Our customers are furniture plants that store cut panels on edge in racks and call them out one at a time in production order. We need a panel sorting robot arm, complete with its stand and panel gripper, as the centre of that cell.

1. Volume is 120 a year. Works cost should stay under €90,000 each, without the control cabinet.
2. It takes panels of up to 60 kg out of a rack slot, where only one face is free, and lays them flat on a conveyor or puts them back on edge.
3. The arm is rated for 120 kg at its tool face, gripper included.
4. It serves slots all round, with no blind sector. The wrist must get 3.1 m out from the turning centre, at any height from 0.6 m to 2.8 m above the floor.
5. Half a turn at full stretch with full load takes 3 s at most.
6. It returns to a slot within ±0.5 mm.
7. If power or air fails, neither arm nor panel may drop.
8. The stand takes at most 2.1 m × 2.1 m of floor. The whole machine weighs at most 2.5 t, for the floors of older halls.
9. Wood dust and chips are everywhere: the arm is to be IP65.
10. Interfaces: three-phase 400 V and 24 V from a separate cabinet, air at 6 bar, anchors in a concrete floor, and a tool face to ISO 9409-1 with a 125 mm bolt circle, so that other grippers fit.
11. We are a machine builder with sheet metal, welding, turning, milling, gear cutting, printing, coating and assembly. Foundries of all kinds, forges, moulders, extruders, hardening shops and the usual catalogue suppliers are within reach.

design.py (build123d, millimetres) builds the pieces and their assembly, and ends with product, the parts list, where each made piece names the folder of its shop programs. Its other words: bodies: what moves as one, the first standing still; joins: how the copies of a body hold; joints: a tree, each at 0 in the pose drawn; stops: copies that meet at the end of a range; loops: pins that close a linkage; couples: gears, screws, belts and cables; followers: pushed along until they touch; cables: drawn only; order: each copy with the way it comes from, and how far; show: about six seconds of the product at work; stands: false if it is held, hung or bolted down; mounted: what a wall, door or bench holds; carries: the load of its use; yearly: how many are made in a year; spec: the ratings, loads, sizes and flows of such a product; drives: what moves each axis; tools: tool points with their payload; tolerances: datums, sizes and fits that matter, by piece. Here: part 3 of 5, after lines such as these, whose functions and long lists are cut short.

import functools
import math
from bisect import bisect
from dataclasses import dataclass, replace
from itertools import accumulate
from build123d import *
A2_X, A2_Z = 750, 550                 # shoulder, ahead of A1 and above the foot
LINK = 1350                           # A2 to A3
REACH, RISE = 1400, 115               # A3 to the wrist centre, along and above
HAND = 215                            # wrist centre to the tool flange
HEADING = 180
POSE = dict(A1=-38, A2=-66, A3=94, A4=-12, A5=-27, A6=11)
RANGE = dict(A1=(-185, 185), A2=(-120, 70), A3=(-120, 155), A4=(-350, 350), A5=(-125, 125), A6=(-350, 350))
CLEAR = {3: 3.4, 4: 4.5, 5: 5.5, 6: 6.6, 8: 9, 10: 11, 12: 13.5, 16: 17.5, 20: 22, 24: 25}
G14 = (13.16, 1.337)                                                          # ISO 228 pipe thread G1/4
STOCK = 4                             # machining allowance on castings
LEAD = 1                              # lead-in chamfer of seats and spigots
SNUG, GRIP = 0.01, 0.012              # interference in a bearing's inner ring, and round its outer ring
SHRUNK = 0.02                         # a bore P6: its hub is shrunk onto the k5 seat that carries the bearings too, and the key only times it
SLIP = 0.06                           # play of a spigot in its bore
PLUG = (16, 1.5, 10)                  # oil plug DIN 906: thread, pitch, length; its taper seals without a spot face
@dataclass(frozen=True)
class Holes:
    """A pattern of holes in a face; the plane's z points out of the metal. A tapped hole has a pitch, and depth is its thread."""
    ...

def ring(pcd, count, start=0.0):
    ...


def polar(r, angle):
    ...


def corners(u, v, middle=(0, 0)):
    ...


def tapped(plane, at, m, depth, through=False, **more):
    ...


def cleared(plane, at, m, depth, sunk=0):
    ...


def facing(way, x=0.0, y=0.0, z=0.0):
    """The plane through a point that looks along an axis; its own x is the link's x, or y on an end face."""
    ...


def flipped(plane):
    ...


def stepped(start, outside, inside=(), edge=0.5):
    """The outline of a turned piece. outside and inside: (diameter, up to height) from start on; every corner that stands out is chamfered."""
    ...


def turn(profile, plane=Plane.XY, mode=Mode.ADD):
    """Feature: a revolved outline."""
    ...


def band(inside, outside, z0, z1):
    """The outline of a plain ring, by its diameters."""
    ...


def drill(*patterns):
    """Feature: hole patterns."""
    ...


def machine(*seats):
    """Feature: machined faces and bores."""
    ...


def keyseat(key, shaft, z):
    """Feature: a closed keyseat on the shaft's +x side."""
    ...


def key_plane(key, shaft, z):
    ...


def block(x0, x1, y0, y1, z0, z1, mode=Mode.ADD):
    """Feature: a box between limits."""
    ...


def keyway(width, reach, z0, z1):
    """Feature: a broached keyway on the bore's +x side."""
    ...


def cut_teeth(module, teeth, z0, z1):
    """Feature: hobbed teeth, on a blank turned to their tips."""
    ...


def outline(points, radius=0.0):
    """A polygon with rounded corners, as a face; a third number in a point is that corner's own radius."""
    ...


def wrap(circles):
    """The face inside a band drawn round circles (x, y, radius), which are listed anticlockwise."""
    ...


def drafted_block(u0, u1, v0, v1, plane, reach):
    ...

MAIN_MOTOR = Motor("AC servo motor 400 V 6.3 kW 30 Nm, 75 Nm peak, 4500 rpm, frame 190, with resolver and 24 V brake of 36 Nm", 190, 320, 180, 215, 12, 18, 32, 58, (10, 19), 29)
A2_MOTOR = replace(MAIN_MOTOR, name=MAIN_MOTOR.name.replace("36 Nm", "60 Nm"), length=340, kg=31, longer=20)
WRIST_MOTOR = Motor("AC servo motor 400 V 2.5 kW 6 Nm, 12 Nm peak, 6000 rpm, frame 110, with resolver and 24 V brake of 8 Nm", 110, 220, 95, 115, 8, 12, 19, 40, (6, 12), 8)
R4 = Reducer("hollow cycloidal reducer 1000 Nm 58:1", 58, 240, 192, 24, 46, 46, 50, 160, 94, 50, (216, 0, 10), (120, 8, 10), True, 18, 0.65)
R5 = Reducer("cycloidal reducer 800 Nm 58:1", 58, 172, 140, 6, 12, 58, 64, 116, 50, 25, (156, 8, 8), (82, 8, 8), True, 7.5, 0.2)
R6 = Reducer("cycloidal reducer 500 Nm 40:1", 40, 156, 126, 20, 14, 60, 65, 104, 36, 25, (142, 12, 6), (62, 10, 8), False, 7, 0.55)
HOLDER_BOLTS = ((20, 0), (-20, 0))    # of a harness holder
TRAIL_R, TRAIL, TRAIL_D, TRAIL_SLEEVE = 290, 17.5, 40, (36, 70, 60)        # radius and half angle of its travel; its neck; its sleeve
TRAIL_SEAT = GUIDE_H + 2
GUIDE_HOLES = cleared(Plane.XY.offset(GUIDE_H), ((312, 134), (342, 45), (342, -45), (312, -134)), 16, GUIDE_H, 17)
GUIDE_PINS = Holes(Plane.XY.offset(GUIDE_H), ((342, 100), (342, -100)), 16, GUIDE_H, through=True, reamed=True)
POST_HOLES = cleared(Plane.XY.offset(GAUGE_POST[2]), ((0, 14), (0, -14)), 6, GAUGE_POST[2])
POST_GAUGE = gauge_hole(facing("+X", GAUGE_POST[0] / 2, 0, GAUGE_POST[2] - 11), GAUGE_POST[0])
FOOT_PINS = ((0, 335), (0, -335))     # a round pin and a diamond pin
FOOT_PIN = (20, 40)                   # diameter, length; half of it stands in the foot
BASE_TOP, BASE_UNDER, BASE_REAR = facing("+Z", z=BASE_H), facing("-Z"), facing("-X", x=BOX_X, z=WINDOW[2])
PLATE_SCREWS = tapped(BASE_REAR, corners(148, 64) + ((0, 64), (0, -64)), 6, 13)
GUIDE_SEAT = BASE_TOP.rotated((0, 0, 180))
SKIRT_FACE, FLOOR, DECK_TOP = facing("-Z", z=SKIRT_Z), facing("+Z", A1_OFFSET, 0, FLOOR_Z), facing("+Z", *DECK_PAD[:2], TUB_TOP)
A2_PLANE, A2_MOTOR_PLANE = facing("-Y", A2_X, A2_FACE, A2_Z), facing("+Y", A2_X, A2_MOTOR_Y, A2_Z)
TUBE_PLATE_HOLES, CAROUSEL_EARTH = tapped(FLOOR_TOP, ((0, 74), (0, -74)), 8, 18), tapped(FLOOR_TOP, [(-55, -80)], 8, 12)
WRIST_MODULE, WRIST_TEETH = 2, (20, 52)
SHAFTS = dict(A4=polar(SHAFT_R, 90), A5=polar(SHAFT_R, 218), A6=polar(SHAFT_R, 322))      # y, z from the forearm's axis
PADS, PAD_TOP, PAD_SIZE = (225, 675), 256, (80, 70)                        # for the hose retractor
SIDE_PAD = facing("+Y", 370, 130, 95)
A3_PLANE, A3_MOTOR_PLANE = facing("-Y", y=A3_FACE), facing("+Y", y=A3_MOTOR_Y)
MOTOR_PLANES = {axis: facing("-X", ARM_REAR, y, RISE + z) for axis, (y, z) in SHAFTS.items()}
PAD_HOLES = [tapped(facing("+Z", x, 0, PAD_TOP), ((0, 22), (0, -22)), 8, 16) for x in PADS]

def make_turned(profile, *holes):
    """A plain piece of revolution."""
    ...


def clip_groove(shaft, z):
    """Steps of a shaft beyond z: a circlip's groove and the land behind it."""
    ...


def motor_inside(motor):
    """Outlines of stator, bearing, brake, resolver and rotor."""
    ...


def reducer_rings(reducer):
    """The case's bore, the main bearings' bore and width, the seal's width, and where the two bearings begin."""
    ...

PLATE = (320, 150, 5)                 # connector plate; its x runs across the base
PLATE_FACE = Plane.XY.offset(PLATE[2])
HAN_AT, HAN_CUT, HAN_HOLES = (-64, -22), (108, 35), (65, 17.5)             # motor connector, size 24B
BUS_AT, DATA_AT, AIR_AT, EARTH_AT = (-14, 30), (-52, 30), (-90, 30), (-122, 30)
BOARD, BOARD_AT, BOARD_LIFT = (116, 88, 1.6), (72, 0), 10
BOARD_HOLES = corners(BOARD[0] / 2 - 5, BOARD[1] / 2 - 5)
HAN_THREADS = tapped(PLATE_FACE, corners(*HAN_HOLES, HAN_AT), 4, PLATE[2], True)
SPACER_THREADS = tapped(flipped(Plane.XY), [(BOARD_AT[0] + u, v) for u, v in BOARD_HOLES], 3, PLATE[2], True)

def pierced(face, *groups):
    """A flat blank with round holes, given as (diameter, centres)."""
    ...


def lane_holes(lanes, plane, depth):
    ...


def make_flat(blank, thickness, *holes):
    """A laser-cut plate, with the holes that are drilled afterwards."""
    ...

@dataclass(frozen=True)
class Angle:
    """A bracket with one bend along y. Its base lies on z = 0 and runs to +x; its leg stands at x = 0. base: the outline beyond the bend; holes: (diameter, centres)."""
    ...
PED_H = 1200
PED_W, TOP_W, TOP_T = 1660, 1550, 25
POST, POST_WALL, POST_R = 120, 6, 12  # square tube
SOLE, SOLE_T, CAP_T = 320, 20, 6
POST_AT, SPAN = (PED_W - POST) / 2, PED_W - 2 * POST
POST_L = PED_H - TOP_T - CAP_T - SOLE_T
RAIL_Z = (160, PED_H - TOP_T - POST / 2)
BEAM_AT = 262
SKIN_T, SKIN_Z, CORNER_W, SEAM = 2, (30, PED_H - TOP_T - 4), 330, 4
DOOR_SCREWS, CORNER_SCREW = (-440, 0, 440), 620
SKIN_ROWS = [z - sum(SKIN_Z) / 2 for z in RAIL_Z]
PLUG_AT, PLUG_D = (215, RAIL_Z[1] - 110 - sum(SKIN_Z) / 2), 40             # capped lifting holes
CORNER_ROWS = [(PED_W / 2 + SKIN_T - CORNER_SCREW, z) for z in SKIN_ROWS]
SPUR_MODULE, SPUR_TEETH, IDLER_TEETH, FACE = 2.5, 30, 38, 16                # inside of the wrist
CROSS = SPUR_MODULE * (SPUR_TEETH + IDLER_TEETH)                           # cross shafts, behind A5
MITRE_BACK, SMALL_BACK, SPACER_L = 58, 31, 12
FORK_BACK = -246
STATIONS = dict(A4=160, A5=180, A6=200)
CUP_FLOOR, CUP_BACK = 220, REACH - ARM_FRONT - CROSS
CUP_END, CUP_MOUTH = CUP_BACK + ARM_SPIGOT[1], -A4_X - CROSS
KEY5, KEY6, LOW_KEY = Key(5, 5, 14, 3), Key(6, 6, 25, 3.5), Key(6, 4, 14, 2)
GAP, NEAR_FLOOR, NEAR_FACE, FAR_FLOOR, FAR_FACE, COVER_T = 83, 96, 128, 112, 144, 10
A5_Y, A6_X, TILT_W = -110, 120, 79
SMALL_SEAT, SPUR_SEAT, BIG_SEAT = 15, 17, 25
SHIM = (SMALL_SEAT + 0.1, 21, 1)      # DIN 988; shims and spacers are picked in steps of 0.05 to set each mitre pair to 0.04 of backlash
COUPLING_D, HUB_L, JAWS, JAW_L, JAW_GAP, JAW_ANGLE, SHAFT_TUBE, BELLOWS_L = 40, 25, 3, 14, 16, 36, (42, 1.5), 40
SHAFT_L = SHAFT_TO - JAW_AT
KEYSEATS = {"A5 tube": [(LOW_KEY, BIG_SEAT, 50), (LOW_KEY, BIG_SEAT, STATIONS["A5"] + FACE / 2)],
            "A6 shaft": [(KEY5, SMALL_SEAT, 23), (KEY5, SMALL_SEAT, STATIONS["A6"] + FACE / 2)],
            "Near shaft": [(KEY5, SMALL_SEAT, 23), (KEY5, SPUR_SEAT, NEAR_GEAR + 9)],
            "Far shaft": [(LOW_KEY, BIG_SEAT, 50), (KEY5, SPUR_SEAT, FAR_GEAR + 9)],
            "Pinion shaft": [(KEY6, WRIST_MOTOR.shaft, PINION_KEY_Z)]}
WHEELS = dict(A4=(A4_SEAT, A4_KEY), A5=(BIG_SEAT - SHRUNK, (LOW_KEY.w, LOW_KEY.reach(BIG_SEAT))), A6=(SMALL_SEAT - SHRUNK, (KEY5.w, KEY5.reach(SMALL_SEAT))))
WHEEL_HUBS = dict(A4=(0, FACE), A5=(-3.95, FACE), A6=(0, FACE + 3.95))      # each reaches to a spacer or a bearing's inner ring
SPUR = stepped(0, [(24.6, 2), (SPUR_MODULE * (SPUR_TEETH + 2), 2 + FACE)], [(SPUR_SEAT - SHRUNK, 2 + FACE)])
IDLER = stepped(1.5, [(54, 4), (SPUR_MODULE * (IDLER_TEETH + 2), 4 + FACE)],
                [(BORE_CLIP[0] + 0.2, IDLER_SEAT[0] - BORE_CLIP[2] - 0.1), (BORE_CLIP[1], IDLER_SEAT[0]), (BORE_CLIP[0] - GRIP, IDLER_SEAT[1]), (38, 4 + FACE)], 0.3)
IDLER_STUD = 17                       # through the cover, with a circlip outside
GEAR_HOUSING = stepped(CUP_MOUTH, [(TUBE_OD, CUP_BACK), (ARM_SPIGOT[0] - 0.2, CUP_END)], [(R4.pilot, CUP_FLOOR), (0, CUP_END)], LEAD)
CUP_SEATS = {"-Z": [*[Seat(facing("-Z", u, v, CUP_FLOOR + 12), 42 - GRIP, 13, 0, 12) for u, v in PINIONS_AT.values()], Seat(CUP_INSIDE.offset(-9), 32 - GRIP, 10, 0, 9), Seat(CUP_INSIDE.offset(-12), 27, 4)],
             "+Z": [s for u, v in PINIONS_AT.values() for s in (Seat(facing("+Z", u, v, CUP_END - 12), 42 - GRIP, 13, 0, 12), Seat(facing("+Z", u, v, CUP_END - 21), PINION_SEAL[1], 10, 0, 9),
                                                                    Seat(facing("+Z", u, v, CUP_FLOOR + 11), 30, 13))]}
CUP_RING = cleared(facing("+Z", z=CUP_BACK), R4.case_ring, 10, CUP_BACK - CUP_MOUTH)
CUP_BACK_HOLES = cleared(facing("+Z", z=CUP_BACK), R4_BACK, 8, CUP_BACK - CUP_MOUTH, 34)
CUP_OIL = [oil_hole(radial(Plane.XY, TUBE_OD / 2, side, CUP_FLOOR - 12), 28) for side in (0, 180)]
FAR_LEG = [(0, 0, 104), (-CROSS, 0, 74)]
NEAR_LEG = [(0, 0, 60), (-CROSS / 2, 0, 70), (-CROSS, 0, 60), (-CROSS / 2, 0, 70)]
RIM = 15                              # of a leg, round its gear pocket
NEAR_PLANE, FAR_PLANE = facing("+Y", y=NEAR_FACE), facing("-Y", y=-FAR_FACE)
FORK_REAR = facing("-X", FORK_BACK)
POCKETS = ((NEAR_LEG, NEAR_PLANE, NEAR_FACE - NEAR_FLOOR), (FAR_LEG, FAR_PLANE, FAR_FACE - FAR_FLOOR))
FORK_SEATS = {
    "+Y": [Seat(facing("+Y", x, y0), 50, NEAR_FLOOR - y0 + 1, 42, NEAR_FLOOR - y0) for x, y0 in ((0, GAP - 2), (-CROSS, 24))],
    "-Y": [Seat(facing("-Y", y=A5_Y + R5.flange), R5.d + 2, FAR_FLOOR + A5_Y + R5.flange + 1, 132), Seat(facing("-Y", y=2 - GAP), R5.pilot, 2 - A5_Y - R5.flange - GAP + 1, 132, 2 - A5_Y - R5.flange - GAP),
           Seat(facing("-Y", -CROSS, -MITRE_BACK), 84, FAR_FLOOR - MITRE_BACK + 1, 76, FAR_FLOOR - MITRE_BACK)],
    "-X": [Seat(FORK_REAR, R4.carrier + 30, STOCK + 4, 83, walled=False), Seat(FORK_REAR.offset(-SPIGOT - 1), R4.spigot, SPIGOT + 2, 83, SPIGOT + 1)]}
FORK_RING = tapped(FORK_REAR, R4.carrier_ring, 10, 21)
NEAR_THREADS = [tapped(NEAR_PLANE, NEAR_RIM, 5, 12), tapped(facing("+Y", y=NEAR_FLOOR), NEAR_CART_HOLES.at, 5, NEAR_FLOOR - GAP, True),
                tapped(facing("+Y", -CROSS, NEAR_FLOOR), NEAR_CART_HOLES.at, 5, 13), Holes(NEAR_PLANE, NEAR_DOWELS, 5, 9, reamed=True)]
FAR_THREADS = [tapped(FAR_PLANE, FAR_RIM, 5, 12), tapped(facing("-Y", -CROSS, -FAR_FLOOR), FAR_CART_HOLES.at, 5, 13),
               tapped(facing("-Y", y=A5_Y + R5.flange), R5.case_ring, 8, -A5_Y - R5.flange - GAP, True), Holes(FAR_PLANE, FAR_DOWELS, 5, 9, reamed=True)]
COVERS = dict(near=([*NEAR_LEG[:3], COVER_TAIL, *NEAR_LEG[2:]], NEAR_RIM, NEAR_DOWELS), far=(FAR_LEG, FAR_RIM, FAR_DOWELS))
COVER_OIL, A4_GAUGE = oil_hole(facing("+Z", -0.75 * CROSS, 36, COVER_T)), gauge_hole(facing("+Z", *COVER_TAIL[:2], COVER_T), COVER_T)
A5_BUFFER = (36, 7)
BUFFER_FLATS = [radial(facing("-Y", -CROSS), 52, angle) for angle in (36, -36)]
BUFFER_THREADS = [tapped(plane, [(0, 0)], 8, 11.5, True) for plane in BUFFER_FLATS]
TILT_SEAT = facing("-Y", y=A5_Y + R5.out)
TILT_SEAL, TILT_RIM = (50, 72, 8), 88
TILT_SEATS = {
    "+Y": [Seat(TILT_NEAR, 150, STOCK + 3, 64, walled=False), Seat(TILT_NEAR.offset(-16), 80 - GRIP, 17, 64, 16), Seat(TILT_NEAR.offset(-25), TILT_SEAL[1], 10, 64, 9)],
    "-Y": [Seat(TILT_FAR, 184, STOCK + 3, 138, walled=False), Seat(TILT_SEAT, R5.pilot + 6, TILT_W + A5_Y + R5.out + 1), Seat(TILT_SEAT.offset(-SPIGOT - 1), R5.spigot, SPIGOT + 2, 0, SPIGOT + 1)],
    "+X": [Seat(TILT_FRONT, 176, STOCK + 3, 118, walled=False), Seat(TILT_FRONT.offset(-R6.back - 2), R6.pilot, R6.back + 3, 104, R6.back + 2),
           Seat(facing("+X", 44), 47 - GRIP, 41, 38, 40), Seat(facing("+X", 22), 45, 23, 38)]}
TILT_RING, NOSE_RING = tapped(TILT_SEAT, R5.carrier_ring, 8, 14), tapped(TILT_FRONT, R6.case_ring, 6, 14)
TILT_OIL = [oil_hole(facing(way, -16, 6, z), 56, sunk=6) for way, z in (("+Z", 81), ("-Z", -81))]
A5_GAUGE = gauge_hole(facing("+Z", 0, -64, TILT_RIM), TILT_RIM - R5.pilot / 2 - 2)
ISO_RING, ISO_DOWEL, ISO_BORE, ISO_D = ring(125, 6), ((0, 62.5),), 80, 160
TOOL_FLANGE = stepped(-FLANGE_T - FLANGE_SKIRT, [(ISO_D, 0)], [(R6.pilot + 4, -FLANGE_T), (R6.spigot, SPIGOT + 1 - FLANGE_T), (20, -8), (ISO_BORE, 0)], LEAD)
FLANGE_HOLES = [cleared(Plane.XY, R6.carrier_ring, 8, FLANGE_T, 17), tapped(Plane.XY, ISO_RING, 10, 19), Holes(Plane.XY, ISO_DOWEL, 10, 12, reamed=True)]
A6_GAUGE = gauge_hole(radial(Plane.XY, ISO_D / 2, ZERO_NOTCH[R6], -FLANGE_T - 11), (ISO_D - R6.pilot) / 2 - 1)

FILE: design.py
def pinion_shaft(axis):
    z = STATIONS[axis] - 1
    return stepped(z, [(WRIST_MODULE * (WRIST_TEETH[0] + 2), z + FACE + 2), (28, CUP_FLOOR), (20 + SNUG, CUP_END), *clip_groove(20, CUP_END), (WRIST_MOTOR.shaft + SNUG, CUP_END + 40)], edge=0.3)


def make_pinion_shaft(axis):
    with BuildPart() as shaft:
        turn(pinion_shaft(axis))
        cut_teeth(WRIST_MODULE, WRIST_TEETH[0], STATIONS[axis] - 1, STATIONS[axis] + FACE + 1)
        keyseat(*KEYSEATS["Pinion shaft"][0])
    return shaft.part


def wheel(axis):
    (start, end), bore = WHEEL_HUBS[axis], WHEELS[axis][0]
    hub = math.ceil(bore) + 7
    return stepped(start, [(hub, 0)] * (start < 0) + [(WRIST_MODULE * (WRIST_TEETH[1] + 2), FACE)] + [(hub, end)] * (end > FACE), [(bore, end)], 0.3)


def make_wheel(axis):
    with BuildPart() as gear:
        turn(wheel(axis))
        cut_teeth(WRIST_MODULE, WRIST_TEETH[1], 0, FACE)
        keyway(*WHEELS[axis][1], *WHEEL_HUBS[axis])
    return gear.part


def make_spur_gear():
    with BuildPart() as gear:
        turn(SPUR)
        cut_teeth(SPUR_MODULE, SPUR_TEETH, 2, 2 + FACE)
        keyway(KEY5.w, KEY5.reach(SPUR_SEAT), 0, 2 + FACE)
    return gear.part


def make_idler():
    with BuildPart() as gear:
        turn(IDLER)
        cut_teeth(SPUR_MODULE, IDLER_TEETH, 4, 4 + FACE)
    return gear.part


def jaws(start, angle, count, z0, z1):
    """Feature: evenly spaced jaws, left standing in the coupling's rim."""
    section = Face(Wire.make_polygon([(r, 0, z) for r, z in band(COUPLING_D / 2 - 1, COUPLING_D + 2, z0, z1)]))
    add([Solid.revolve(section, 360 / count - angle, Axis.Z).rotate(Axis.Z, start + angle / 2 + k * 360 / count) for k in range(count)], mode=Mode.SUBTRACT)


def make_coupling_hub():
    """z = 0 is the end of the motor's shaft. It is warmed and slid on, so that no force goes through the motor's bearings."""
    with BuildPart() as hub:
        turn(stepped(-HUB_L, [(COUPLING_D, JAW_L)], [(WRIST_MOTOR.shaft - SHRUNK, -1), (COUPLING_D / 2, JAW_L)], 1))
        jaws(0, JAW_ANGLE, JAWS, 0, JAW_L)
        keyway(*WRIST_MOTOR.key, -HUB_L, -1)
    return hub.part


def make_coupling_spider():
    with BuildPart() as spider:
        turn(band(8, COUPLING_D, JAW_GAP - JAW_L, JAW_L))
        jaws(90 / JAWS, 180 / JAWS - JAW_ANGLE + 1, 2 * JAWS, 0, JAW_GAP)
    return spider.part


def make_drive_shaft():
    """From the motor shaft's end: jaws, tube, bellows, and the hub for the pinion shaft."""
    (tube, wall), hub = SHAFT_TUBE, SHAFT_L - HUB_L - 5
    folds = [(COUPLING_D - 6 * (k % 2 == 0), hub - BELLOWS_L + 4 * (k + 1)) for k in range(BELLOWS_L // 4 - 1)]
    with BuildPart() as shaft:
        turn(stepped(JAW_GAP - JAW_L, [(COUPLING_D, JAW_GAP + HUB_L), (tube, hub - BELLOWS_L), *folds, (COUPLING_D, SHAFT_L)],
                     [(COUPLING_D / 2, JAW_GAP + HUB_L + 4), (tube - 2 * wall, hub - BELLOWS_L - 4), (COUPLING_D - 8, hub), (WRIST_MOTOR.shaft - SHRUNK, SHAFT_L)], 1))
        jaws(180 / JAWS, JAW_ANGLE, JAWS, 0, JAW_GAP)
        keyway(*WRIST_MOTOR.key, hub, SHAFT_L)
    return shaft.part


def make_gear_housing():
    with BuildPart() as housing:
        turn(GEAR_HOUSING)
        for seats in CUP_SEATS.values():
            machine(*seats)
        drill(CUP_RING, CUP_BACK_HOLES, *CUP_OIL[0], *CUP_OIL[1])
    return housing.part


def leg(circles, plane, inside=0.0):
    return wrap([(x, y, r - inside) for x, y, r in circles]).moved(plane.location)


@functools.cache
def fork_skin():
    with BuildPart() as skin:
        extrude(leg(NEAR_LEG, NEAR_PLANE.offset(20)), amount=NEAR_FACE + 30 - GAP, dir=(0, -1, 0))
        extrude(leg(FAR_LEG, FAR_PLANE.offset(20)), amount=FAR_FACE + 30 - GAP, dir=(0, 1, 0))
        for side in (1, -1):          # the gap between the legs, with draft
            add(Solid.extrude(outline([(0, -GAP), (120, -GAP - 4), (120, GAP + 4), (0, GAP)]).moved(Plane((-260, 0, 0), x_dir=(0, 0, side), z_dir=(1, 0, 0)).location), (400, 0, 0)), mode=Mode.SUBTRACT)
        turn(band(0, 110, -GAP - 8, GAP + 8), facing("+Y", -CROSS))
        turn([(0, -12), (R4.carrier / 2, -12), (R4.carrier / 2, 20), (R4.carrier / 2 - 6, 30), (50, 64), (0, 66)], flipped(FORK_REAR))
        for plane in BUFFER_FLATS:
            turn([(0, 0), (20, 0), (35, 5), (0, 5)], plane, Mode.SUBTRACT)
        stock = STOCK + 2
        add(drafted_block(FORK_BACK - stock, 130, -FAR_FACE - stock, NEAR_FACE + stock, Plane.XY, 110), mode=Mode.INTERSECT)
    return skin.part


@functools.cache
def fork_room():
    with BuildPart() as room:
        for circles, plane, depth in POCKETS:
            extrude(leg(circles, plane.offset(3 - depth), RIM + 3), amount=depth + 50, dir=plane.z_dir)
        turn([(0, -130), (R5.d / 2 - 2, -130), (R5.d / 2 - 2, A5_Y + R5.flange - 3), (R5.pilot / 2 - 3, A5_Y + R5.flange - 3), (R5.pilot / 2 - 3, -52), (0, -48)], facing("+Y"))
        turn([(0, 52), (22, 54), (22, 110), (0, 110)], facing("+Y"))
        turn(stepped(-130, [(78, -MITRE_BACK - 2), (82, 26), (44, 110)], edge=3), facing("+Y", -CROSS))
        turn(band(0, 83, FORK_BACK + CROSS + 10, 60), FORK_REAR)
    return room.part


def make_fork():
    with BuildPart() as fork:
        add(fork_skin())
        add(fork_room(), mode=Mode.SUBTRACT)
        for circles, plane, depth in POCKETS:
            split(bisect_by=plane, keep=Keep.BOTTOM)
            extrude(leg(circles, plane, RIM), amount=depth, dir=-plane.z_dir, mode=Mode.SUBTRACT)
        for seats in FORK_SEATS.values():
            machine(*seats)
        drill(FORK_RING, *NEAR_THREADS, *FAR_THREADS, *BUFFER_THREADS)
    return fork.part


def cover_holes(side):
    _, screws, dowels = COVERS[side]
    top = Plane.XY.offset(COVER_T)
    return [cleared(top, screws, 5, COVER_T), Holes(top, dowels, 5, COVER_T, through=True, reamed=True), Holes(top, ((-CROSS / 2, 0),), IDLER_STUD, COVER_T, through=True, reamed=True),
            *COVER_OIL, *[A4_GAUGE] * (side == "near")]


def make_wrist_cover(side):
    with BuildPart() as cover:
        extrude(leg(COVERS[side][0], Plane.XY), amount=COVER_T, dir=(0, 0, 1))
        chamfer(cover.faces().sort_by(Axis.Z)[-1].edges(), 2.5)
        drill(*cover_holes(side))
    return cover.part


@functools.cache
def tilt_skin():
    with BuildPart() as skin:
        stock = STOCK + 2
        add(Solid.revolve(outline([(0, -TILT_W - 10, 0), (TILT_RIM, -TILT_W - 10, 0), (TILT_RIM, -30, 40), (74, 40, 60), (60, TILT_W + 10, 0), (0, TILT_W + 10, 0)]), 360, Axis.Y))
        add(Solid.revolve(outline([(0, 0, 0), (A6_X + 10, 0, 0), (A6_X + 10, R6.d / 2, 0), (84, R6.d / 2, 40), (0, 50, 0)]), 360, Axis.X))
        add(drafted_block(-100, A6_X + stock, -TILT_W - stock, TILT_W + stock, Plane.XY, 100), mode=Mode.INTERSECT)
    return skin.part


@functools.cache
def tilt_room():
    with BuildPart() as room:
        turn(stepped(-24, [(64, TILT_W + 60)], edge=3), facing("+Y"))
        turn(stepped(3, [(R5.pilot, 90)], edge=3), TILT_SEAT)
        turn(stepped(0, [(39, 84), (104, A6_X - R6.back + 1), (R6.pilot - 6, A6_X + 60)], edge=2), facing("+X"))
    return room.part


def make_tilting_body():
    with BuildPart() as body:
        add(tilt_skin())
        add(tilt_room(), mode=Mode.SUBTRACT)
        for seats in TILT_SEATS.values():
            machine(*seats)
        drill(TILT_RING, NOSE_RING, A5_GAUGE, *TILT_OIL[0], *TILT_OIL[1])
    return body.part


def make_a5_buffer():
    return make_turned(stepped(-9, [(8, 0), (A5_BUFFER[0], A5_BUFFER[1])], edge=1))


def make_tool_flange():
    return make_turned(TOOL_FLANGE, *FLANGE_HOLES, A6_GAUGE)


# ================================================================ hose package and supply plates
HOSE_D, HOSE_RIBS, HOSE_Z = 50, 54, 346            # the corrugated hose in its grooves and over its ribs
COLLAR_D, COLLAR_L, COLLAR_FLOOR, HOSE_BORE = 124, 44, 20, 62
SLEEVE_D, SLEEVE_BORE = 108, 92       # the retractor's corrugated tube
BRACKET_T = 4
COLLAR = [(HOSE_BORE / 2 + 4, 0), (COLLAR_D / 2 - 2, 0), (COLLAR_D / 2, 2), (COLLAR_D / 2, COLLAR_L - 3), (COLLAR_D / 2 - 3, COLLAR_L), (SLEEVE_D / 2 + 1.3, COLLAR_L),
          (SLEEVE_D / 2 + 0.3, COLLAR_L - 1), (SLEEVE_D / 2 + 0.3, COLLAR_FLOOR), (HOSE_BORE / 2 + 1, COLLAR_FLOOR), (HOSE_BORE / 2, COLLAR_FLOOR - 1), (HOSE_BORE / 2, 8)]
COLLAR_THREADS = tapped(flipped(Plane.XY), ring(88, 4, 45), 6, 14)
# Each clamp and the spring seat is a pair of half shells, closed round the hose so that their rib lies in one of its grooves.
CLAMP_L, CLAMP_FLANGE = 36, 18
HOSE_CLAMP = stepped(0, [(104, CLAMP_FLANGE), (78, CLAMP_L)], [(HOSE_RIBS + 1, 16), (HOSE_D + 1, 19), (HOSE_RIBS + 1, CLAMP_L)], 2)
CLAMP_THREADS = tapped(flipped(Plane.XY), COLLAR_THREADS.at[2:], 6, CLAMP_FLANGE, True)
SEAT_L = 24
SPRING_SEAT = stepped(0, [(SLEEVE_BORE - 1, 12), (69.4, SEAT_L)], [(HOSE_RIBS + 1, 10), (HOSE_D + 1, 13), (HOSE_RIBS + 1, SEAT_L)], 1)
BRACKET_X = (PADS[0] - 40, PADS[1] + 40)           # the legs' outer faces
SLEEVE_L = BRACKET_X[1] - BRACKET_X[0] - 2 * (BRACKET_T + COLLAR_FLOOR)
SPRING = (5, 80, SLEEVE_L - 12)       # wire, outside, fitted length


def hose_holes(height, y):
    return ((HOSE_BORE + 8, [(height, y)]), (CLEAR[6], [(height + u, y + v) for u, v in COLLAR_THREADS.at]))


RETRACTOR_BRACKET = Angle(BRACKET_T, 4, 130, ((66, -65, 8), (66, 65, 8)), HOSE_Z - PAD_TOP + 64, 50, ((CLEAR[8], [(PADS[0] - BRACKET_X[0], y) for _, y in PAD_HOLES[0].at]),), hose_holes(HOSE_Z - PAD_TOP, 0))
SUPPLY_AT = (170, SIDE_PAD.origin.Y, 215)          # the supply plate's heel; its y runs down the forearm's side
HOSE_END = 68                         # the hose's end above that plate
MANIFOLD_AT, MODULE_AT = (110, 220), (232, 278)
MANIFOLD, MODULE = (70, 60, 40), (170, 44, 30)
SUPPLY_PLATE = Angle(BRACKET_T, 4, 116, ((150, -58, 20), (260, 0, 20), (324, 0, 12), (324, 305, 12), (62, 305, 12), (62, 58, 10)), HOSE_END + 56, 40,
                     ((CLEAR[8], corners(45, 22, (SIDE_PAD.origin.X - SUPPLY_AT[0], SUPPLY_AT[2] - SIDE_PAD.origin.Z))),), hose_holes(HOSE_END, 0))
SERVICE, SERVICE_Z = (120, 70, 76), 56             # air service unit on the carousel
SERVICE_BRACKET = Angle(BRACKET_T, 4, 150, ((100, -75, 8), (100, 75, 8)), 104, 8, ((CLEAR[8], corners(30, 50, (54, 0))),))

# Four holders, each with a rubber cable star, clamp the harness: over the cable tube, on the carousel's side, and on each side of A3
STAR_D, STAR_T, STAR_LIP = 84, 16, 6
STAR = stepped(0, [(STAR_D + 3, STAR_LIP), (STAR_D, STAR_LIP + BRACKET_T), (STAR_D + 12, STAR_T)], edge=1)
TUBE_SPACER, CLIP, CLIP_AT = (8.4, 20, 60), (72, 28), 55                   # bore, outside, height; the clip's opening, and its middle from the screw
HARNESS_W, TUB_STAR, HEAD_STAR, HEAD_LEG = 110, 110, 91, 22                # width; the stars from the screws and from the face; the leg from the screws
HARNESS_BRACKET = Angle(BRACKET_T, 4, HARNESS_W, ((HEAD_LEG + 16, -HARNESS_W / 2, 12), (HEAD_LEG + 16, HARNESS_W / 2, 12)), HEAD_STAR + HARNESS_W / 2, 45,
                        ((CLEAR[8], [(HEAD_LEG, u) for u, _ in HOLDER_BOLTS]),), ((STAR_D, [(HEAD_STAR, 0)]),))


def harness_blank():
    half = HARNESS_W / 2
    face = outline([(-half, -16, 12), (half, -16, 12), (half, TUB_STAR + half, 45), (-half, TUB_STAR + half, 45)])
    return pierced(face, (CLEAR[8], HOLDER_BOLTS), (STAR_D, [(0, TUB_STAR)]))


def make_harness_plate():
    return make_flat(harness_blank(), BRACKET_T)


def tube_plate_blank():
    (_, y), _ = TUBE_PLATE_HOLES.at
    return pierced(wrap([(0, -y, 14), (0, 0, HARNESS_W / 2), (0, y, 14), (0, 0, HARNESS_W / 2)]), (CLEAR[8], TUBE_PLATE_HOLES.at), (STAR_D, [(0, 0)]))


def make_tube_plate():
    return make_flat(tube_plate_blank(), BRACKET_T)


def make_cable_star(lanes):
    return make_turned(STAR, *lane_holes(lanes, Plane.XY.offset(STAR_T), STAR_T))


def make_harness_clip():
    """Its foot lies on z = 0, and the harness runs along x."""
    (width, height), wall = CLIP, 3
    loop = lambda grown: outline(corners(width / 2 + grown, height / 2 + grown, (CLIP_AT, height / 2 + wall)), 7 + grown).moved(Plane.YZ.offset(-10).location)
    with BuildPart() as clip:
        block(-10, 10, -10, CLIP_AT, 0, wall)
        extrude(loop(wall), amount=20, dir=(1, 0, 0))
        extrude(loop(0), amount=20, dir=(1, 0, 0), mode=Mode.SUBTRACT)
        drill(cleared(Plane.XY.offset(wall), [(0, 0)], 8, wall))
    return clip.part


def unit_holes(size):
    return ((size[0] / 2 - 8, 0), (8 - size[0] / 2, 0))


def unit_threads(plane, size, at, thickness):
    return tapped(plane, [(at[0] + u, at[1] + v) for u, v in unit_holes(size)], 4, thickness, True)


SUPPLY_THREADS = [unit_threads(Plane.XY.offset(BRACKET_T), size, at, BRACKET_T) for size, at in ((MANIFOLD, MANIFOLD_AT), (MODULE, MODULE_AT))]
SERVICE_PLANE = facing("-X", z=SERVICE_Z)
SERVICE_THREADS = unit_threads(SERVICE_PLANE, SERVICE, (0, 0), BRACKET_T)


def make_unit(size, ports=(), bore=0):
    """A bought box on two feet, with round ports (x, y, diameter) on its top."""
    length, width, height = size
    with BuildPart() as unit:
        extrude(outline(corners(length / 2, width / 2), 3), amount=6)
        extrude(outline(corners(length / 2 - 15, width / 2), 3), amount=height)
        for x, y, d in ports:
            turn(stepped(height, [(d, height + 12)], edge=1), Plane((x, y, 0)))
        drill(cleared(Plane.XY.offset(6), unit_holes(size), 4, 6))
    return unit.part


def make_half_shell(profile, *holes):
    with BuildPart() as shell:
        turn(profile)
        split(bisect_by=facing("+Y"))
        drill(*holes)
    return shell.part


def make_retractor_tube():
    ribs = round(SLEEVE_L / 16)
    pitch, points = SLEEVE_L / ribs, []
    for k in range(ribs):
        points += [(SLEEVE_D / 2 - drop, (k + share) * pitch) for drop, share in ((0, 0), (0, 0.3), (4, 0.4), (4, 0.6), (0, 0.7))]
    return make_turned([(SLEEVE_BORE / 2, 0), *points, (SLEEVE_D / 2, SLEEVE_L), (SLEEVE_BORE / 2, SLEEVE_L)])


def make_retractor_spring():
    return make_turned(band(SPRING[1] - 2 * SPRING[0], SPRING[1], 0, SPRING[2]))


# ================================================================ gripper; x from the tool flange, the panel lies on -y
ADAPTER_T, BEAM = 25, (40, 104, 575)
ADAPTER = stepped(-6, [(ISO_BORE - SLIP, 0), (ISO_D, ADAPTER_T)], edge=LEAD)
BEAM_END, BEAM_PINS = corners(10, 24) + ((10, 0), (-10, 0)), ((0, 41), (0, -41))       # six screws M10, and two dowels for A6's torque
DOWEL_SLIP = 10.02                    # they are tight in the adapter; the beam's holes take the oversize dowel reamer
ADAPTER_HOLES = {"+Z": [cleared(Plane.XY.offset(ADAPTER_T), ISO_RING, 10, ADAPTER_T, 11), Holes(Plane.XY.offset(ADAPTER_T), BEAM_PINS, 10, 16, reamed=True)],
                 "-Z": [cleared(facing("-Z", z=-6), BEAM_END, 10, ADAPTER_T + 6, 12), Holes(facing("-Z"), ((0, -62.5),), 10, 12, reamed=True)]}
WEB_T, RAIL, RAIL_X, RAIL_AT = 8, (40, 54), (490, 930), 228
VACUUM_BORE, VACUUM_Z, RAIL_SCREW_Z = 11.8, 11, -14
CUPS = range(570, 901, 66)
# Two suction plates lie behind the web. With the twelve cups they seal 950 cm2, which at 0.6 bar of vacuum and a friction of 0.5 hold 2850 N
# along the panel: 2.7 times what the heaviest panel pulls in A1's fastest swing
SUCTION_PLATE, SUCTION_AT, CUP_H = (430, 96), ((475, 64), (475, -64)), 46
SUCTION_THREADS = [tapped(flipped(Plane.XY), ((-120, 0), (120, 0)), 8, 20), Holes(flipped(Plane.XY), ((-95, 0),), G14[0], 26, G14[1], True)]
# The arm's 120 kg hold at the flange. At the middle of the suction field, 775 from A5, the wrist's 700 N m leave 60 kg for the panel beside the gripper
PANEL_KG = 60
BEAM_SCREWS = [(x, z) for x in (120, 440, 560) for z in (32, -32)]
RAIL_SCREWS = (506, 538, 735)         # a key reaches them between the cups
BEAM_THREADS = [tapped(facing("-X", ADAPTER_T), BEAM_END, 10, 30), Holes(facing("-X", ADAPTER_T), BEAM_PINS, DOWEL_SLIP, 16, reamed=True),
                tapped(facing("-Y", y=-BEAM[0] / 2), BEAM_SCREWS, 8, BEAM[0], True)]
RAIL_FAR = facing("-Y", y=-RAIL[0] / 2)
RAIL_HOLES = [tapped(RAIL_FAR, [(x, RAIL_SCREW_Z) for x in RAIL_SCREWS], 8, RAIL[0], True),
              *[Holes(facing(way, x, 0, VACUUM_Z), ((0, 0),), G14[0], 12, G14[1], True) for way, x in zip(("-X", "+X"), RAIL_X)]]
CUP_THREADS = {side: Holes(facing(way, 0, y, VACUUM_Z), tuple((x, 0) for x in CUPS), G14[0], 14, G14[1]) for side, way, y in (("upper", "-Y", -RAIL[0] / 2), ("lower", "+Y", RAIL[0] / 2))}
EJECTOR, EJECTORS_AT = (140, 84, 50), ((150, -150), (246, -150))
VALVES, VALVES_AT = (130, 70, 60), (352, -160)
NODE, NODE_AT = (190, 40, 34), (245, 84)
SENSOR_AT, BOND_AT = (458, 200), (104, -66)
BOXES = {"Air manifold": (MANIFOLD, [(-10, y, 14) for y in (-15, 15)] + [(10, 0, 14)]), "Fieldbus junction": (MODULE, [(x, 0, 14) for x in (-50, -17, 17, 50)]),
         "Air service unit": (SERVICE, [(-32, 0, 16), (0, 0, 36), (32, 0, 16)]), "Vacuum ejector": (EJECTOR, [(-38, -22, 14), (-38, 22, 14), (30, 0, 12), (-8, 22, 14)]),
         "Valve block": (VALVES, [(-34, y, 14) for y in (-20, 0, 20)] + [(30, 0, 12), (-2, 0, 14)]), "Fieldbus node": (NODE, [(x, 0, 14) for x in range(-65, 66, 26)])}
WEB_TOP = RAIL_AT - 2
WEB = [(84, 50, 10), (84, -258, 14), (440, -258, 20), (480, -WEB_TOP, 20), (800, -WEB_TOP, 8), (800, -196, 8), (735, -170, 30), (690, -100, 50),
       (690, 100, 50), (735, 170, 30), (800, 196, 8), (800, WEB_TOP, 8), (440, WEB_TOP, 14), (400, 112, 30), (140, 112, 14)]
CHEEK = [(402, -95, 16), (490, -WEB_TOP, 14), (575, -WEB_TOP, 14), (622, -110, 30), (622, 110, 30), (575, WEB_TOP, 14), (490, WEB_TOP, 14), (402, 95, 16)]
WEB_FACE = Plane.XY.offset(WEB_T)
WEB_THREADS = [tapped(WEB_FACE, [(x + v, -z + u) for x, z in EJECTORS_AT for u, v in unit_holes(EJECTOR)] + [(VALVES_AT[0] + v, -VALVES_AT[1] + u) for u, v in unit_holes(VALVES)]
                      + [(NODE_AT[0] + u, -NODE_AT[1] + v) for u, v in unit_holes(NODE)], 4, WEB_T, True),
               Holes(WEB_FACE, ((SENSOR_AT[0], -SENSOR_AT[1]),), 18, WEB_T, 1, True), tapped(WEB_FACE, [(BOND_AT[0], -BOND_AT[1])], 8, WEB_T, True)]
HOLDER_T, HOLDER_DROP, HOLDER_TURN = 15, 300, 20
HOLDER_HOLES = cleared(Plane.XY.offset(HOLDER_T), hose_holes(HOLDER_DROP, 0)[1][1], 6, HOLDER_T)
HOLDER_SETS = [tapped(Plane((*polar(100, a), HOLDER_T / 2), z_dir=(*polar(1, a), 0)), [(0, 0)], 8, 20.5, True) for a in (135, 225)]


def rail_rows(xs):
    return [(x, s * (RAIL_AT + RAIL_SCREW_Z)) for x in xs for s in (1, -1)]


def web_blank():
    """Its y is the gripper's -z."""
    face = outline([(x, -z, r) for x, z, r in WEB])
    screwed, ported = ([(x + u, z) for x, z in SUCTION_AT for u, _ in holes.at] for holes in SUCTION_THREADS)
    return pierced(face, (CLEAR[8], BEAM_SCREWS + rail_rows(RAIL_SCREWS) + screwed), (21, ported), (50, ((648, 140), (648, -140))))


def cheek_blank():
    return pierced(outline(CHEEK), (CLEAR[8], BEAM_SCREWS[2:] + rail_rows(RAIL_SCREWS[:2])))


def holder_blank():
    face = wrap([(0, 0, 100), (HOLDER_DROP, 0, 56)]).make_holes([wrap([(122, 0, 24), (HOLDER_DROP - 84, 0, 22)]).outer_wire()])
    return pierced(face, (ISO_D + 0.4, [(0, 0)]), hose_holes(HOLDER_DROP, 0)[0])


def make_adapter():
    return make_turned(ADAPTER, *ADAPTER_HOLES["+Z"], *ADAPTER_HOLES["-Z"])


def make_gripper_beam():
    with BuildPart() as beam:
        block(ADAPTER_T, ADAPTER_T + BEAM[2], -BEAM[0] / 2, BEAM[0] / 2, -BEAM[1] / 2, BEAM[1] / 2)
        drill(*BEAM_THREADS)
    return beam.part


def make_suction_rail(side):
    with BuildPart() as rail:
        with BuildSketch(Plane.YZ.offset(RAIL_X[0])):
            RectangleRounded(*RAIL, 3)
            with Locations((0, VACUUM_Z)):
                Circle(VACUUM_BORE / 2, mode=Mode.SUBTRACT)
        extrude(amount=RAIL_X[1] - RAIL_X[0])
        drill(*RAIL_HOLES, CUP_THREADS[side])
    return rail.part


def make_web_plate():
    return make_flat(web_blank(), WEB_T, *WEB_THREADS)


def make_cheek():
    return make_flat(cheek_blank(), WEB_T)


def make_hose_holder():
    return make_flat(holder_blank(), HOLDER_T, HOLDER_HOLES, *HOLDER_SETS)


def make_suction_cup():
    """Bellows cup on a G1/4 stem; its z points to the panel."""
    with BuildPart() as cup:
        turn([(4, -11), (G14[0] / 2, -11), (G14[0] / 2, 0), (9, 0), (9, 19), (14, 20), (27, 27), (18, 34), (31, 46), (28.5, 46), (14.5, 34), (22.5, 27), (12, 24), (4, 24)])
    return cup.part


def make_suction_plate():
    """An oval plate on three feet, with a rubber lip; its z points to the panel."""
    length, width = SUCTION_PLATE
    with BuildPart() as plate:
        with BuildSketch(Plane.XY.offset(10)):
            SlotOverall(length, width)
        extrude(amount=CUP_H - WEB_T - 10)
        with BuildSketch(Plane.XY.offset(26)):
            SlotOverall(length - 14, width - 14)
        extrude(amount=CUP_H, mode=Mode.SUBTRACT)
        for holes in SUCTION_THREADS:
            for u, _ in holes.at:
                turn(band(0, 24, 0, 10), Plane((u, 0, 0)))
        drill(*SUCTION_THREADS)
    return plate.part


def make_blanking_plug():
    with BuildPart() as plug:
        r, behind = PLUG_D / 2, -SKIN_T - 0.1      # a bead snaps in behind the sheet
        turn([(0, 3), (r, 2.4), (r + 4, 1), (r + 4, 0), (r - 0.05, 0), (r - 0.05, behind), (r + 0.4, behind - 0.4), (r - 1, -8), (r - 1.5, -8), (r - 1.5, 0), (0, 0)])
    return plug.part


def make_gauge():
    return make_turned(stepped(-12, [(G14[0], 0), (16, 14), (63, 42)], [(4, 10), (0, 42)], 1.5))


def make_panel_sensor():
    return make_turned(stepped(-14, [(18, 0), (24, 4), (18, 22), (12, 34)], edge=0.8))


def tipped(angle):
    return Rot(0, angle, 0)


CAROUSEL = Pos(0, 0, PED_H) * Rot(0, 0, HEADING)
BASE = CAROUSEL * Rot(0, 0, -POSE["A1"])
PEDESTAL = BASE * Pos(0, 0, -PED_H)
LINK_ARM = CAROUSEL * Pos(A2_X, 0, A2_Z) * tipped(90 + POSE["A2"])
FOREARM = LINK_ARM * Pos(0, 0, LINK) * tipped(POSE["A3"] - 90)
WRIST = FOREARM * Pos(REACH, 0, RISE)
FORK = WRIST * Rot(POSE["A4"], 0, 0)
TILT = FORK * tipped(POSE["A5"])
HAND_FRAME = TILT * Pos(HAND, 0, 0) * Rot(POSE["A6"], 0, 0)
OVER = Rot(180, 0, 0)                 # turns a piece over and keeps its +x side
QUARTERS = [Rot(0, 0, 90 * k) for k in range(4)]

# ---------------------------------------------------------------- what sits where, on which body, and how it gets there
PLACES, BODIES, JOINS, JOINTS, STOPS, LOOPS, COUPLES, FOLLOWERS, DRIVES = {}, {"base": []}, [], [], [], [], [], [], []
LENGTHS = (6, 8, 10, 12, 16, 20, 25, 30, 35, 40, 45, 50, 55, 60, 65, 70, 80, 90, 100, 110, 120, 130, 140, 150, 160, 180, 200)


def on(frame, way, x=0.0, y=0.0, z=0.0):
    return frame * facing(way, x, y, z).location


def up(z):
    return Pos(0, 0, z)


def point(frame, *local):
    return [round(v, 3) + 0.0 for v in (frame * Pos(*local or (0, 0, 0))).position]

def direction(frame, *local):
    return [round(v, 6) + 0.0 for v in ((frame * Pos(*local or (0, 0, 1))).position - frame.position).normalized()]


def put(piece, body, *places):
    """Places copies of a piece on a body, and gives their names."""
    first = len(PLACES.setdefault(piece, []))
    PLACES[piece] += places
    names = [f"{piece}-{first + k + 1}" for k in range(len(places))]
    BODIES.setdefault(body, []).extend(names)
    return names


def first(names):
    return {"put": names}


def step(names, frame, travel, way=(0, 0, 1)):
    """The copies come in from a direction of the frame."""
    return {"put": names, "from": direction(frame, *way), "travel": travel}


def fit(piece, body, places, travel, way=(0, 0, 1), to=None, by="press"):
    """Places copies that come in along their own axis; to: the copy that they are joined to."""
    names = put(piece, body, *places)
    JOINS.extend([name, to, by] for name in names if to)
    return step(names, places[0], travel, way)


def group(name, steps, frame, travel, way=(0, 0, 1)):
    """Built on the bench, then fitted as one."""
    return [{"group": name, "steps": steps}, step(["@" + name], frame, travel, way)]


def screws(body, frame, holes, engaged):
    """Cap screws for a pattern of clear holes: the longest that go no deeper into their threads than engaged."""
    m = next(m for m, d in CLEAR.items() if d == holes.d)
    length = max(n for n in LENGTHS if n <= holes.depth - holes.sink[1] + engaged)
    return fit(f"Screw M{m}x{length}", body, [frame * p * up(-holes.sink[1]) for p in holes.places], length + holes.sink[1] + 2)


def sideways(fitted, ways, distance):
    """Screws that are brought in from the side, each its own way, before they go down their holes."""
    move = lambda way, length: [round(v * length, 2) for v in way]
    return [{"put": [name], "path": [move(fitted["from"], fitted["travel"]), move(way, distance)]} for name, way in zip(fitted["put"], ways)]


def bearing(size, place, shaft, housing, travel, way=(0, 0, 1)):
    """A ball bearing between two (body, copy)."""
    rings = put(f"Inner ring {size}", shaft[0], place) + put(f"Outer ring {size}", housing[0], place)
    JOINS.extend([name, seat, "press"] for name, (_, seat) in zip(rings, (shaft, housing)))
    return step(rings, place, travel, way)


def key(body, shaft, seat):
    k = seat[0]
    return fit(f"Key {k.w:g}x{k.h:g}x{k.length:g}", body, [shaft[1] * key_plane(*seat).location], k.h + 2, to=shaft[0])


def hinge(name, carrier, body, frame, limits=None):
    JOINTS.append({"name": name, "type": "hinge", "on": carrier, "moves": body, "at": point(frame), "axis": direction(frame)})
    if limits:
        JOINTS[-1]["range"] = limits


def main_axis(name, carrier, body, frame):
    hinge(name, carrier, body, frame, [limit - POSE[name] for limit in RANGE[name]])
    if name in SHAFTS:                # the wrist is a differential: the controller holds the other axes
        JOINTS[-1]["after"] = {other: 0 for other in POSE if other != name}


def same_way(a, b):
    return -1 if Vector(direction(a)).dot(Vector(direction(b))) < -0.5 else 1


def meshed(place, teeth, mate, mate_teeth):
    """The place, turned so that a gap of its gear faces a tooth of the mate."""
    def toward(a, b):
        p = (a.inverse() * b * up(100)).position
        return math.degrees(math.atan2(p.Y, p.X))
    return place * Rot(0, 0, toward(place, mate) + (same_way(place, mate) * toward(mate, place) * mate_teeth + 180) / teeth)


def geared(body, carrier, gear, mate):
    """A shaft that a gear turns; gear: (copy, place, teeth), and the mate's likewise with its body."""
    hinge(body, carrier, body, gear[1])
    COUPLES.append({"follows": body, "drive": mate[3], "ratio": -same_way(gear[1], mate[1]) * mate[2] / gear[2], "between": [gear[0], mate[0]]})


def keyed(body, carrier, shaft, frame, seat):
    """A wheel that turns in one link while its shaft turns in the next, which makes the wrist a differential."""
    hinge(body, carrier, body, frame)
    LOOPS.append({"between": [body, shaft], "at": point(frame, seat[1] / 2, 0, seat[2]), "axis": direction(frame)})


def circlip(size, body, shaft, place):
    return fit(f"Circlip {size}", body, [place * up(0.05)], 50, to=shaft, by="snap")


def mitre(size, body, place, shaft, seat):
    """A mitre gear is shrunk on over its key, up to the shim or spacer that sets its mesh and takes its thrust."""
    piece, z = ("Shim ring", SMALL_BACK - SHIM[2]) if size == "Small" else ("Mitre spacer", MITRE_BACK)
    return [fit(piece, body, [place * up(z)], 32, (0, 0, -1)), key(body, (shaft, place), seat), fit(f"{size} mitre gear", body, [place], 20, (0, 0, -1), shaft)]


def reducer_unit(axis, reducer, case, carrier, gear):
    """The parts of a reducer; case, carrier and gear are (body, place). Gives all names, those of case, carrier and input gear first."""
    name, (body, place) = f"{axis} reducer", case
    names = put(f"{name} case", body, place) + put(f"{name} carrier", *carrier) + put(f"{name} input gear", *gear)
    names += put(f"{name} main bearing", body, *[place * up(z) for z in reducer_rings(reducer)[4]]) + put(f"{name} seal", body, place)
    COUPLES.append({"follows": gear[0], "drive": axis, "ratio": -reducer.ratio, "between": [names[2], names[1]], "unit": True})
    return names


def motor_unit(axis, motor, body, place, rotor):
    """The parts of a motor, the housing first and the rotor second."""
    name = {MAIN_MOTOR: "Main motor", A2_MOTOR: "A2 motor"}.get(motor, "Wrist motor")
    names = put(f"{name} housing", body, place) + put(f"{name} rotor", f"{axis} rotor", rotor)
    names += [n for part in ("stator", "brake", "resolver") for n in put(f"{name} {part}", body, place)]
    names += put(f"{name} bearing", body, *[place * up(z) for z in motor_inside(motor)["seats"]])
    rated, peak, speed, others = RATINGS[axis]
    DRIVES.append({"joint": axis, "by": names[:2], "rated": rated, "peak": peak, "speed": speed, "brake": True, **({"with": others} if others else {})})
    return names


def motor_screws(motor, body, place):
    return screws(body, place, cleared(facing("-Z", z=-motor.flange), motor.bolts, motor.m, motor.flange), 1.65 * motor.m)


def plugs(piece, body, frame, *patterns):
    return [fit(piece, body, [frame * p for p in holes.places], 20) for holes in patterns]


def oil_plugs(body, frame, *holes):
    """Taper plugs end flush with a flat face, and a little under a round one."""
    return [fit("Oil plug", body, [frame * thread.places[0] * up(PLUG[2] + 2 - thread.depth if passage else 0)], 20) for thread, *passage in holes]


# Torques at the joint in N m, and degrees a second: what motor and gearing give, or the reducer bears if that is less
RATINGS = dict(A1=(4900, 12000, 105, None), A2=(6500, 16000, 105, None), A3=(4900, 12000, 110, None),
               A4=(750, 1500, 190, None), A5=(700, 1400, 180, "A4"), A6=(470, 940, 260, "A5"))
MOTORS = dict(A1=CAROUSEL * flipped(FLOOR).location * Rot(0, 0, 180), A2=CAROUSEL * flipped(A2_MOTOR_PLANE).location * Rot(0, 0, 180),
              A3=FOREARM * flipped(A3_MOTOR_PLANE).location * Rot(0, 0, 180),
              **{axis: FOREARM * flipped(MOTOR_PLANES[axis]).location * Rot(0, 0, turned) for axis, turned in dict(A4=180, A5=270, A6=270).items()})


# ---------------------------------------------------------------- pedestal
def fit_pedestal():
    sides = [PEDESTAL * q for q in QUARTERS]
    soles = put("Sole", "base", *[s * Pos(POST_AT, POST_AT) for s in sides])
    posts = put("Post", "base", *[s * Pos(POST_AT, POST_AT, SOLE_T + POST_L / 2) * tipped(90) for s in sides])
    caps = put("Post cap", "base", *[s * Pos(POST_AT, POST_AT, SOLE_T + POST_L) for s in sides])
    rails = [put("Rail", "base", *[s * Pos(0, POST_AT, z) for z in RAIL_Z]) for s in sides]
    beams = put("Cross beam", "base", *[PEDESTAL * Pos(0, y, RAIL_Z[1]) for y in (BEAM_AT, -BEAM_AT)])
    top = put("Top plate", "base", PEDESTAL * up(PED_H - TOP_T))
    steps = [first(soles), step(posts, PEDESTAL, 20), step(caps, PEDESTAL, 20)]
    for k, side in enumerate(sides):
        steps.append(step(rails[k], side, POST + 10, (0, 1, 0)))
        JOINS.extend([a, b, "weld"] for a, b in [(soles[k], posts[k]), (caps[k], posts[k]), (rails[k][1], top[0]), *[(r, posts[j % 4]) for r in rails[k] for j in (k, k + 1)]])
    JOINS.extend([beam, other, "weld"] for beam in beams for other in (rails[1][1], rails[3][1], top[0]))
    steps += [step(beams, PEDESTAL, POST + 10), step(top, PEDESTAL, 20)]
    steps += [fit(pin, "base", [BASE * Pos(x, y, -FOOT_PIN[1] / 2)], 25, to=top[0]) for pin, (x, y) in zip(("Dowel 20x40", "Diamond pin"), FOOT_PINS)]
    middle, outer = sum(SKIN_Z) / 2, PED_W / 2 + SKIN_T
    for side in sides:
        door = on(side, "-Y", 0, -PED_W / 2, middle)
        steps += [fit("Door", "base", [door], 20), fit("Cover screw", "base", [door * Pos(s, z, SKIN_T) for s in DOOR_SCREWS for z in SKIN_ROWS], 12)]
    for side in sides:
        corner = side * Plane((-outer, -outer, middle), x_dir=(0, 1, 0), z_dir=(1, 0, 0)).location
        steps.append(fit("Corner cover", "base", [corner], 30, (-1, 0, -1)))
        cover = steps[-1]["put"][0]
        for wing in (lambda u, v: on(corner, "-Z", u, v), lambda u, v: on(corner, "-X", 0, v, u)):
            steps += [fit("Cover screw", "base", [wing(*p) for p in CORNER_ROWS], 12), fit("Blanking plug", "base", [wing(*PLUG_AT)], 12, to=cover, by="snap")]
    return steps


# ---------------------------------------------------------------- A1: base, reducer, carousel, motor, connector plate
def fit_connector_plate():
    plate = BASE * BASE_REAR.location
    face, board = plate * up(PLATE[2]), plate * Pos(*BOARD_AT, -BOARD_LIFT) * OVER
    steps = [first(put("Connector plate", "base", plate)),
             fit("Board spacer", "base", [plate * p for p in SPACER_THREADS.places], 8), fit("Resolver board", "base", [board], 10),
             screws("base", board, cleared(Plane.XY.offset(BOARD[2]), BOARD_HOLES, 3, BOARD[2]), 5),
             fit("Motor connector", "base", [face * Pos(*HAN_AT)], 25), screws("base", face, cleared(Plane.XY.offset(5), HAN_THREADS.at, 4, 5), 5),
             fit("Data connector", "base", [face * Pos(*DATA_AT)], 20), fit("Bus connector", "base", [face * Pos(*BUS_AT)], 20),
             fit("Air inlet", "base", [face * Pos(*AIR_AT)], 20), fit("Earth stud", "base", [face * Pos(*EARTH_AT)], 20)]
    return [*group("connector plate", steps, plate, 40), screws("base", plate, cleared(PLATE_FACE, PLATE_SCREWS.at, 6, PLATE[2]), 11)]


def fit_gauge_post(body, frame, threads):
    place = frame * threads.plane.location
    steps = [first(put("Gauge post", body, place)), *plugs("Zeroing cartridge", body, place, POST_GAUGE)]
    return [*group(f"gauge post {len(PLACES['Gauge post'])}", steps, place, 10), screws(body, place, POST_HOLES, 10)]


def fit_trailing_stop():
    place = BASE * GUIDE_SEAT.location
    guide, pin = put("Stop guide", "base", place), fit("Trailing stop", "trailing stop", [place * Pos(TRAIL_R, 0)], 120, (0, 0, -1))
    sleeve = fit("Trailing sleeve", "trailing stop", [place * Pos(TRAIL_R, 0, TRAIL_SEAT)], 70, to=pin["put"][0])
    hinge("A1 stop", "base", "trailing stop", place, [-TRAIL, TRAIL])
    STOPS.extend({"joint": "A1 stop", "at": end, "between": [pin["put"][0], guide[0]]} for end in (-TRAIL, TRAIL))
    FOLLOWERS.append({"joint": "A1 stop", "between": [sleeve["put"][0], "Carousel-1"], "pushed": True})
    return [fit("Dowel 16x40", "base", [place * Pos(u, v, -20) for u, v in GUIDE_PINS.at], 25, to="Base-1"), *group("trailing stop", [first(guide), pin, sleeve], place, 25),
            screws("base", place, GUIDE_HOLES, 23)]
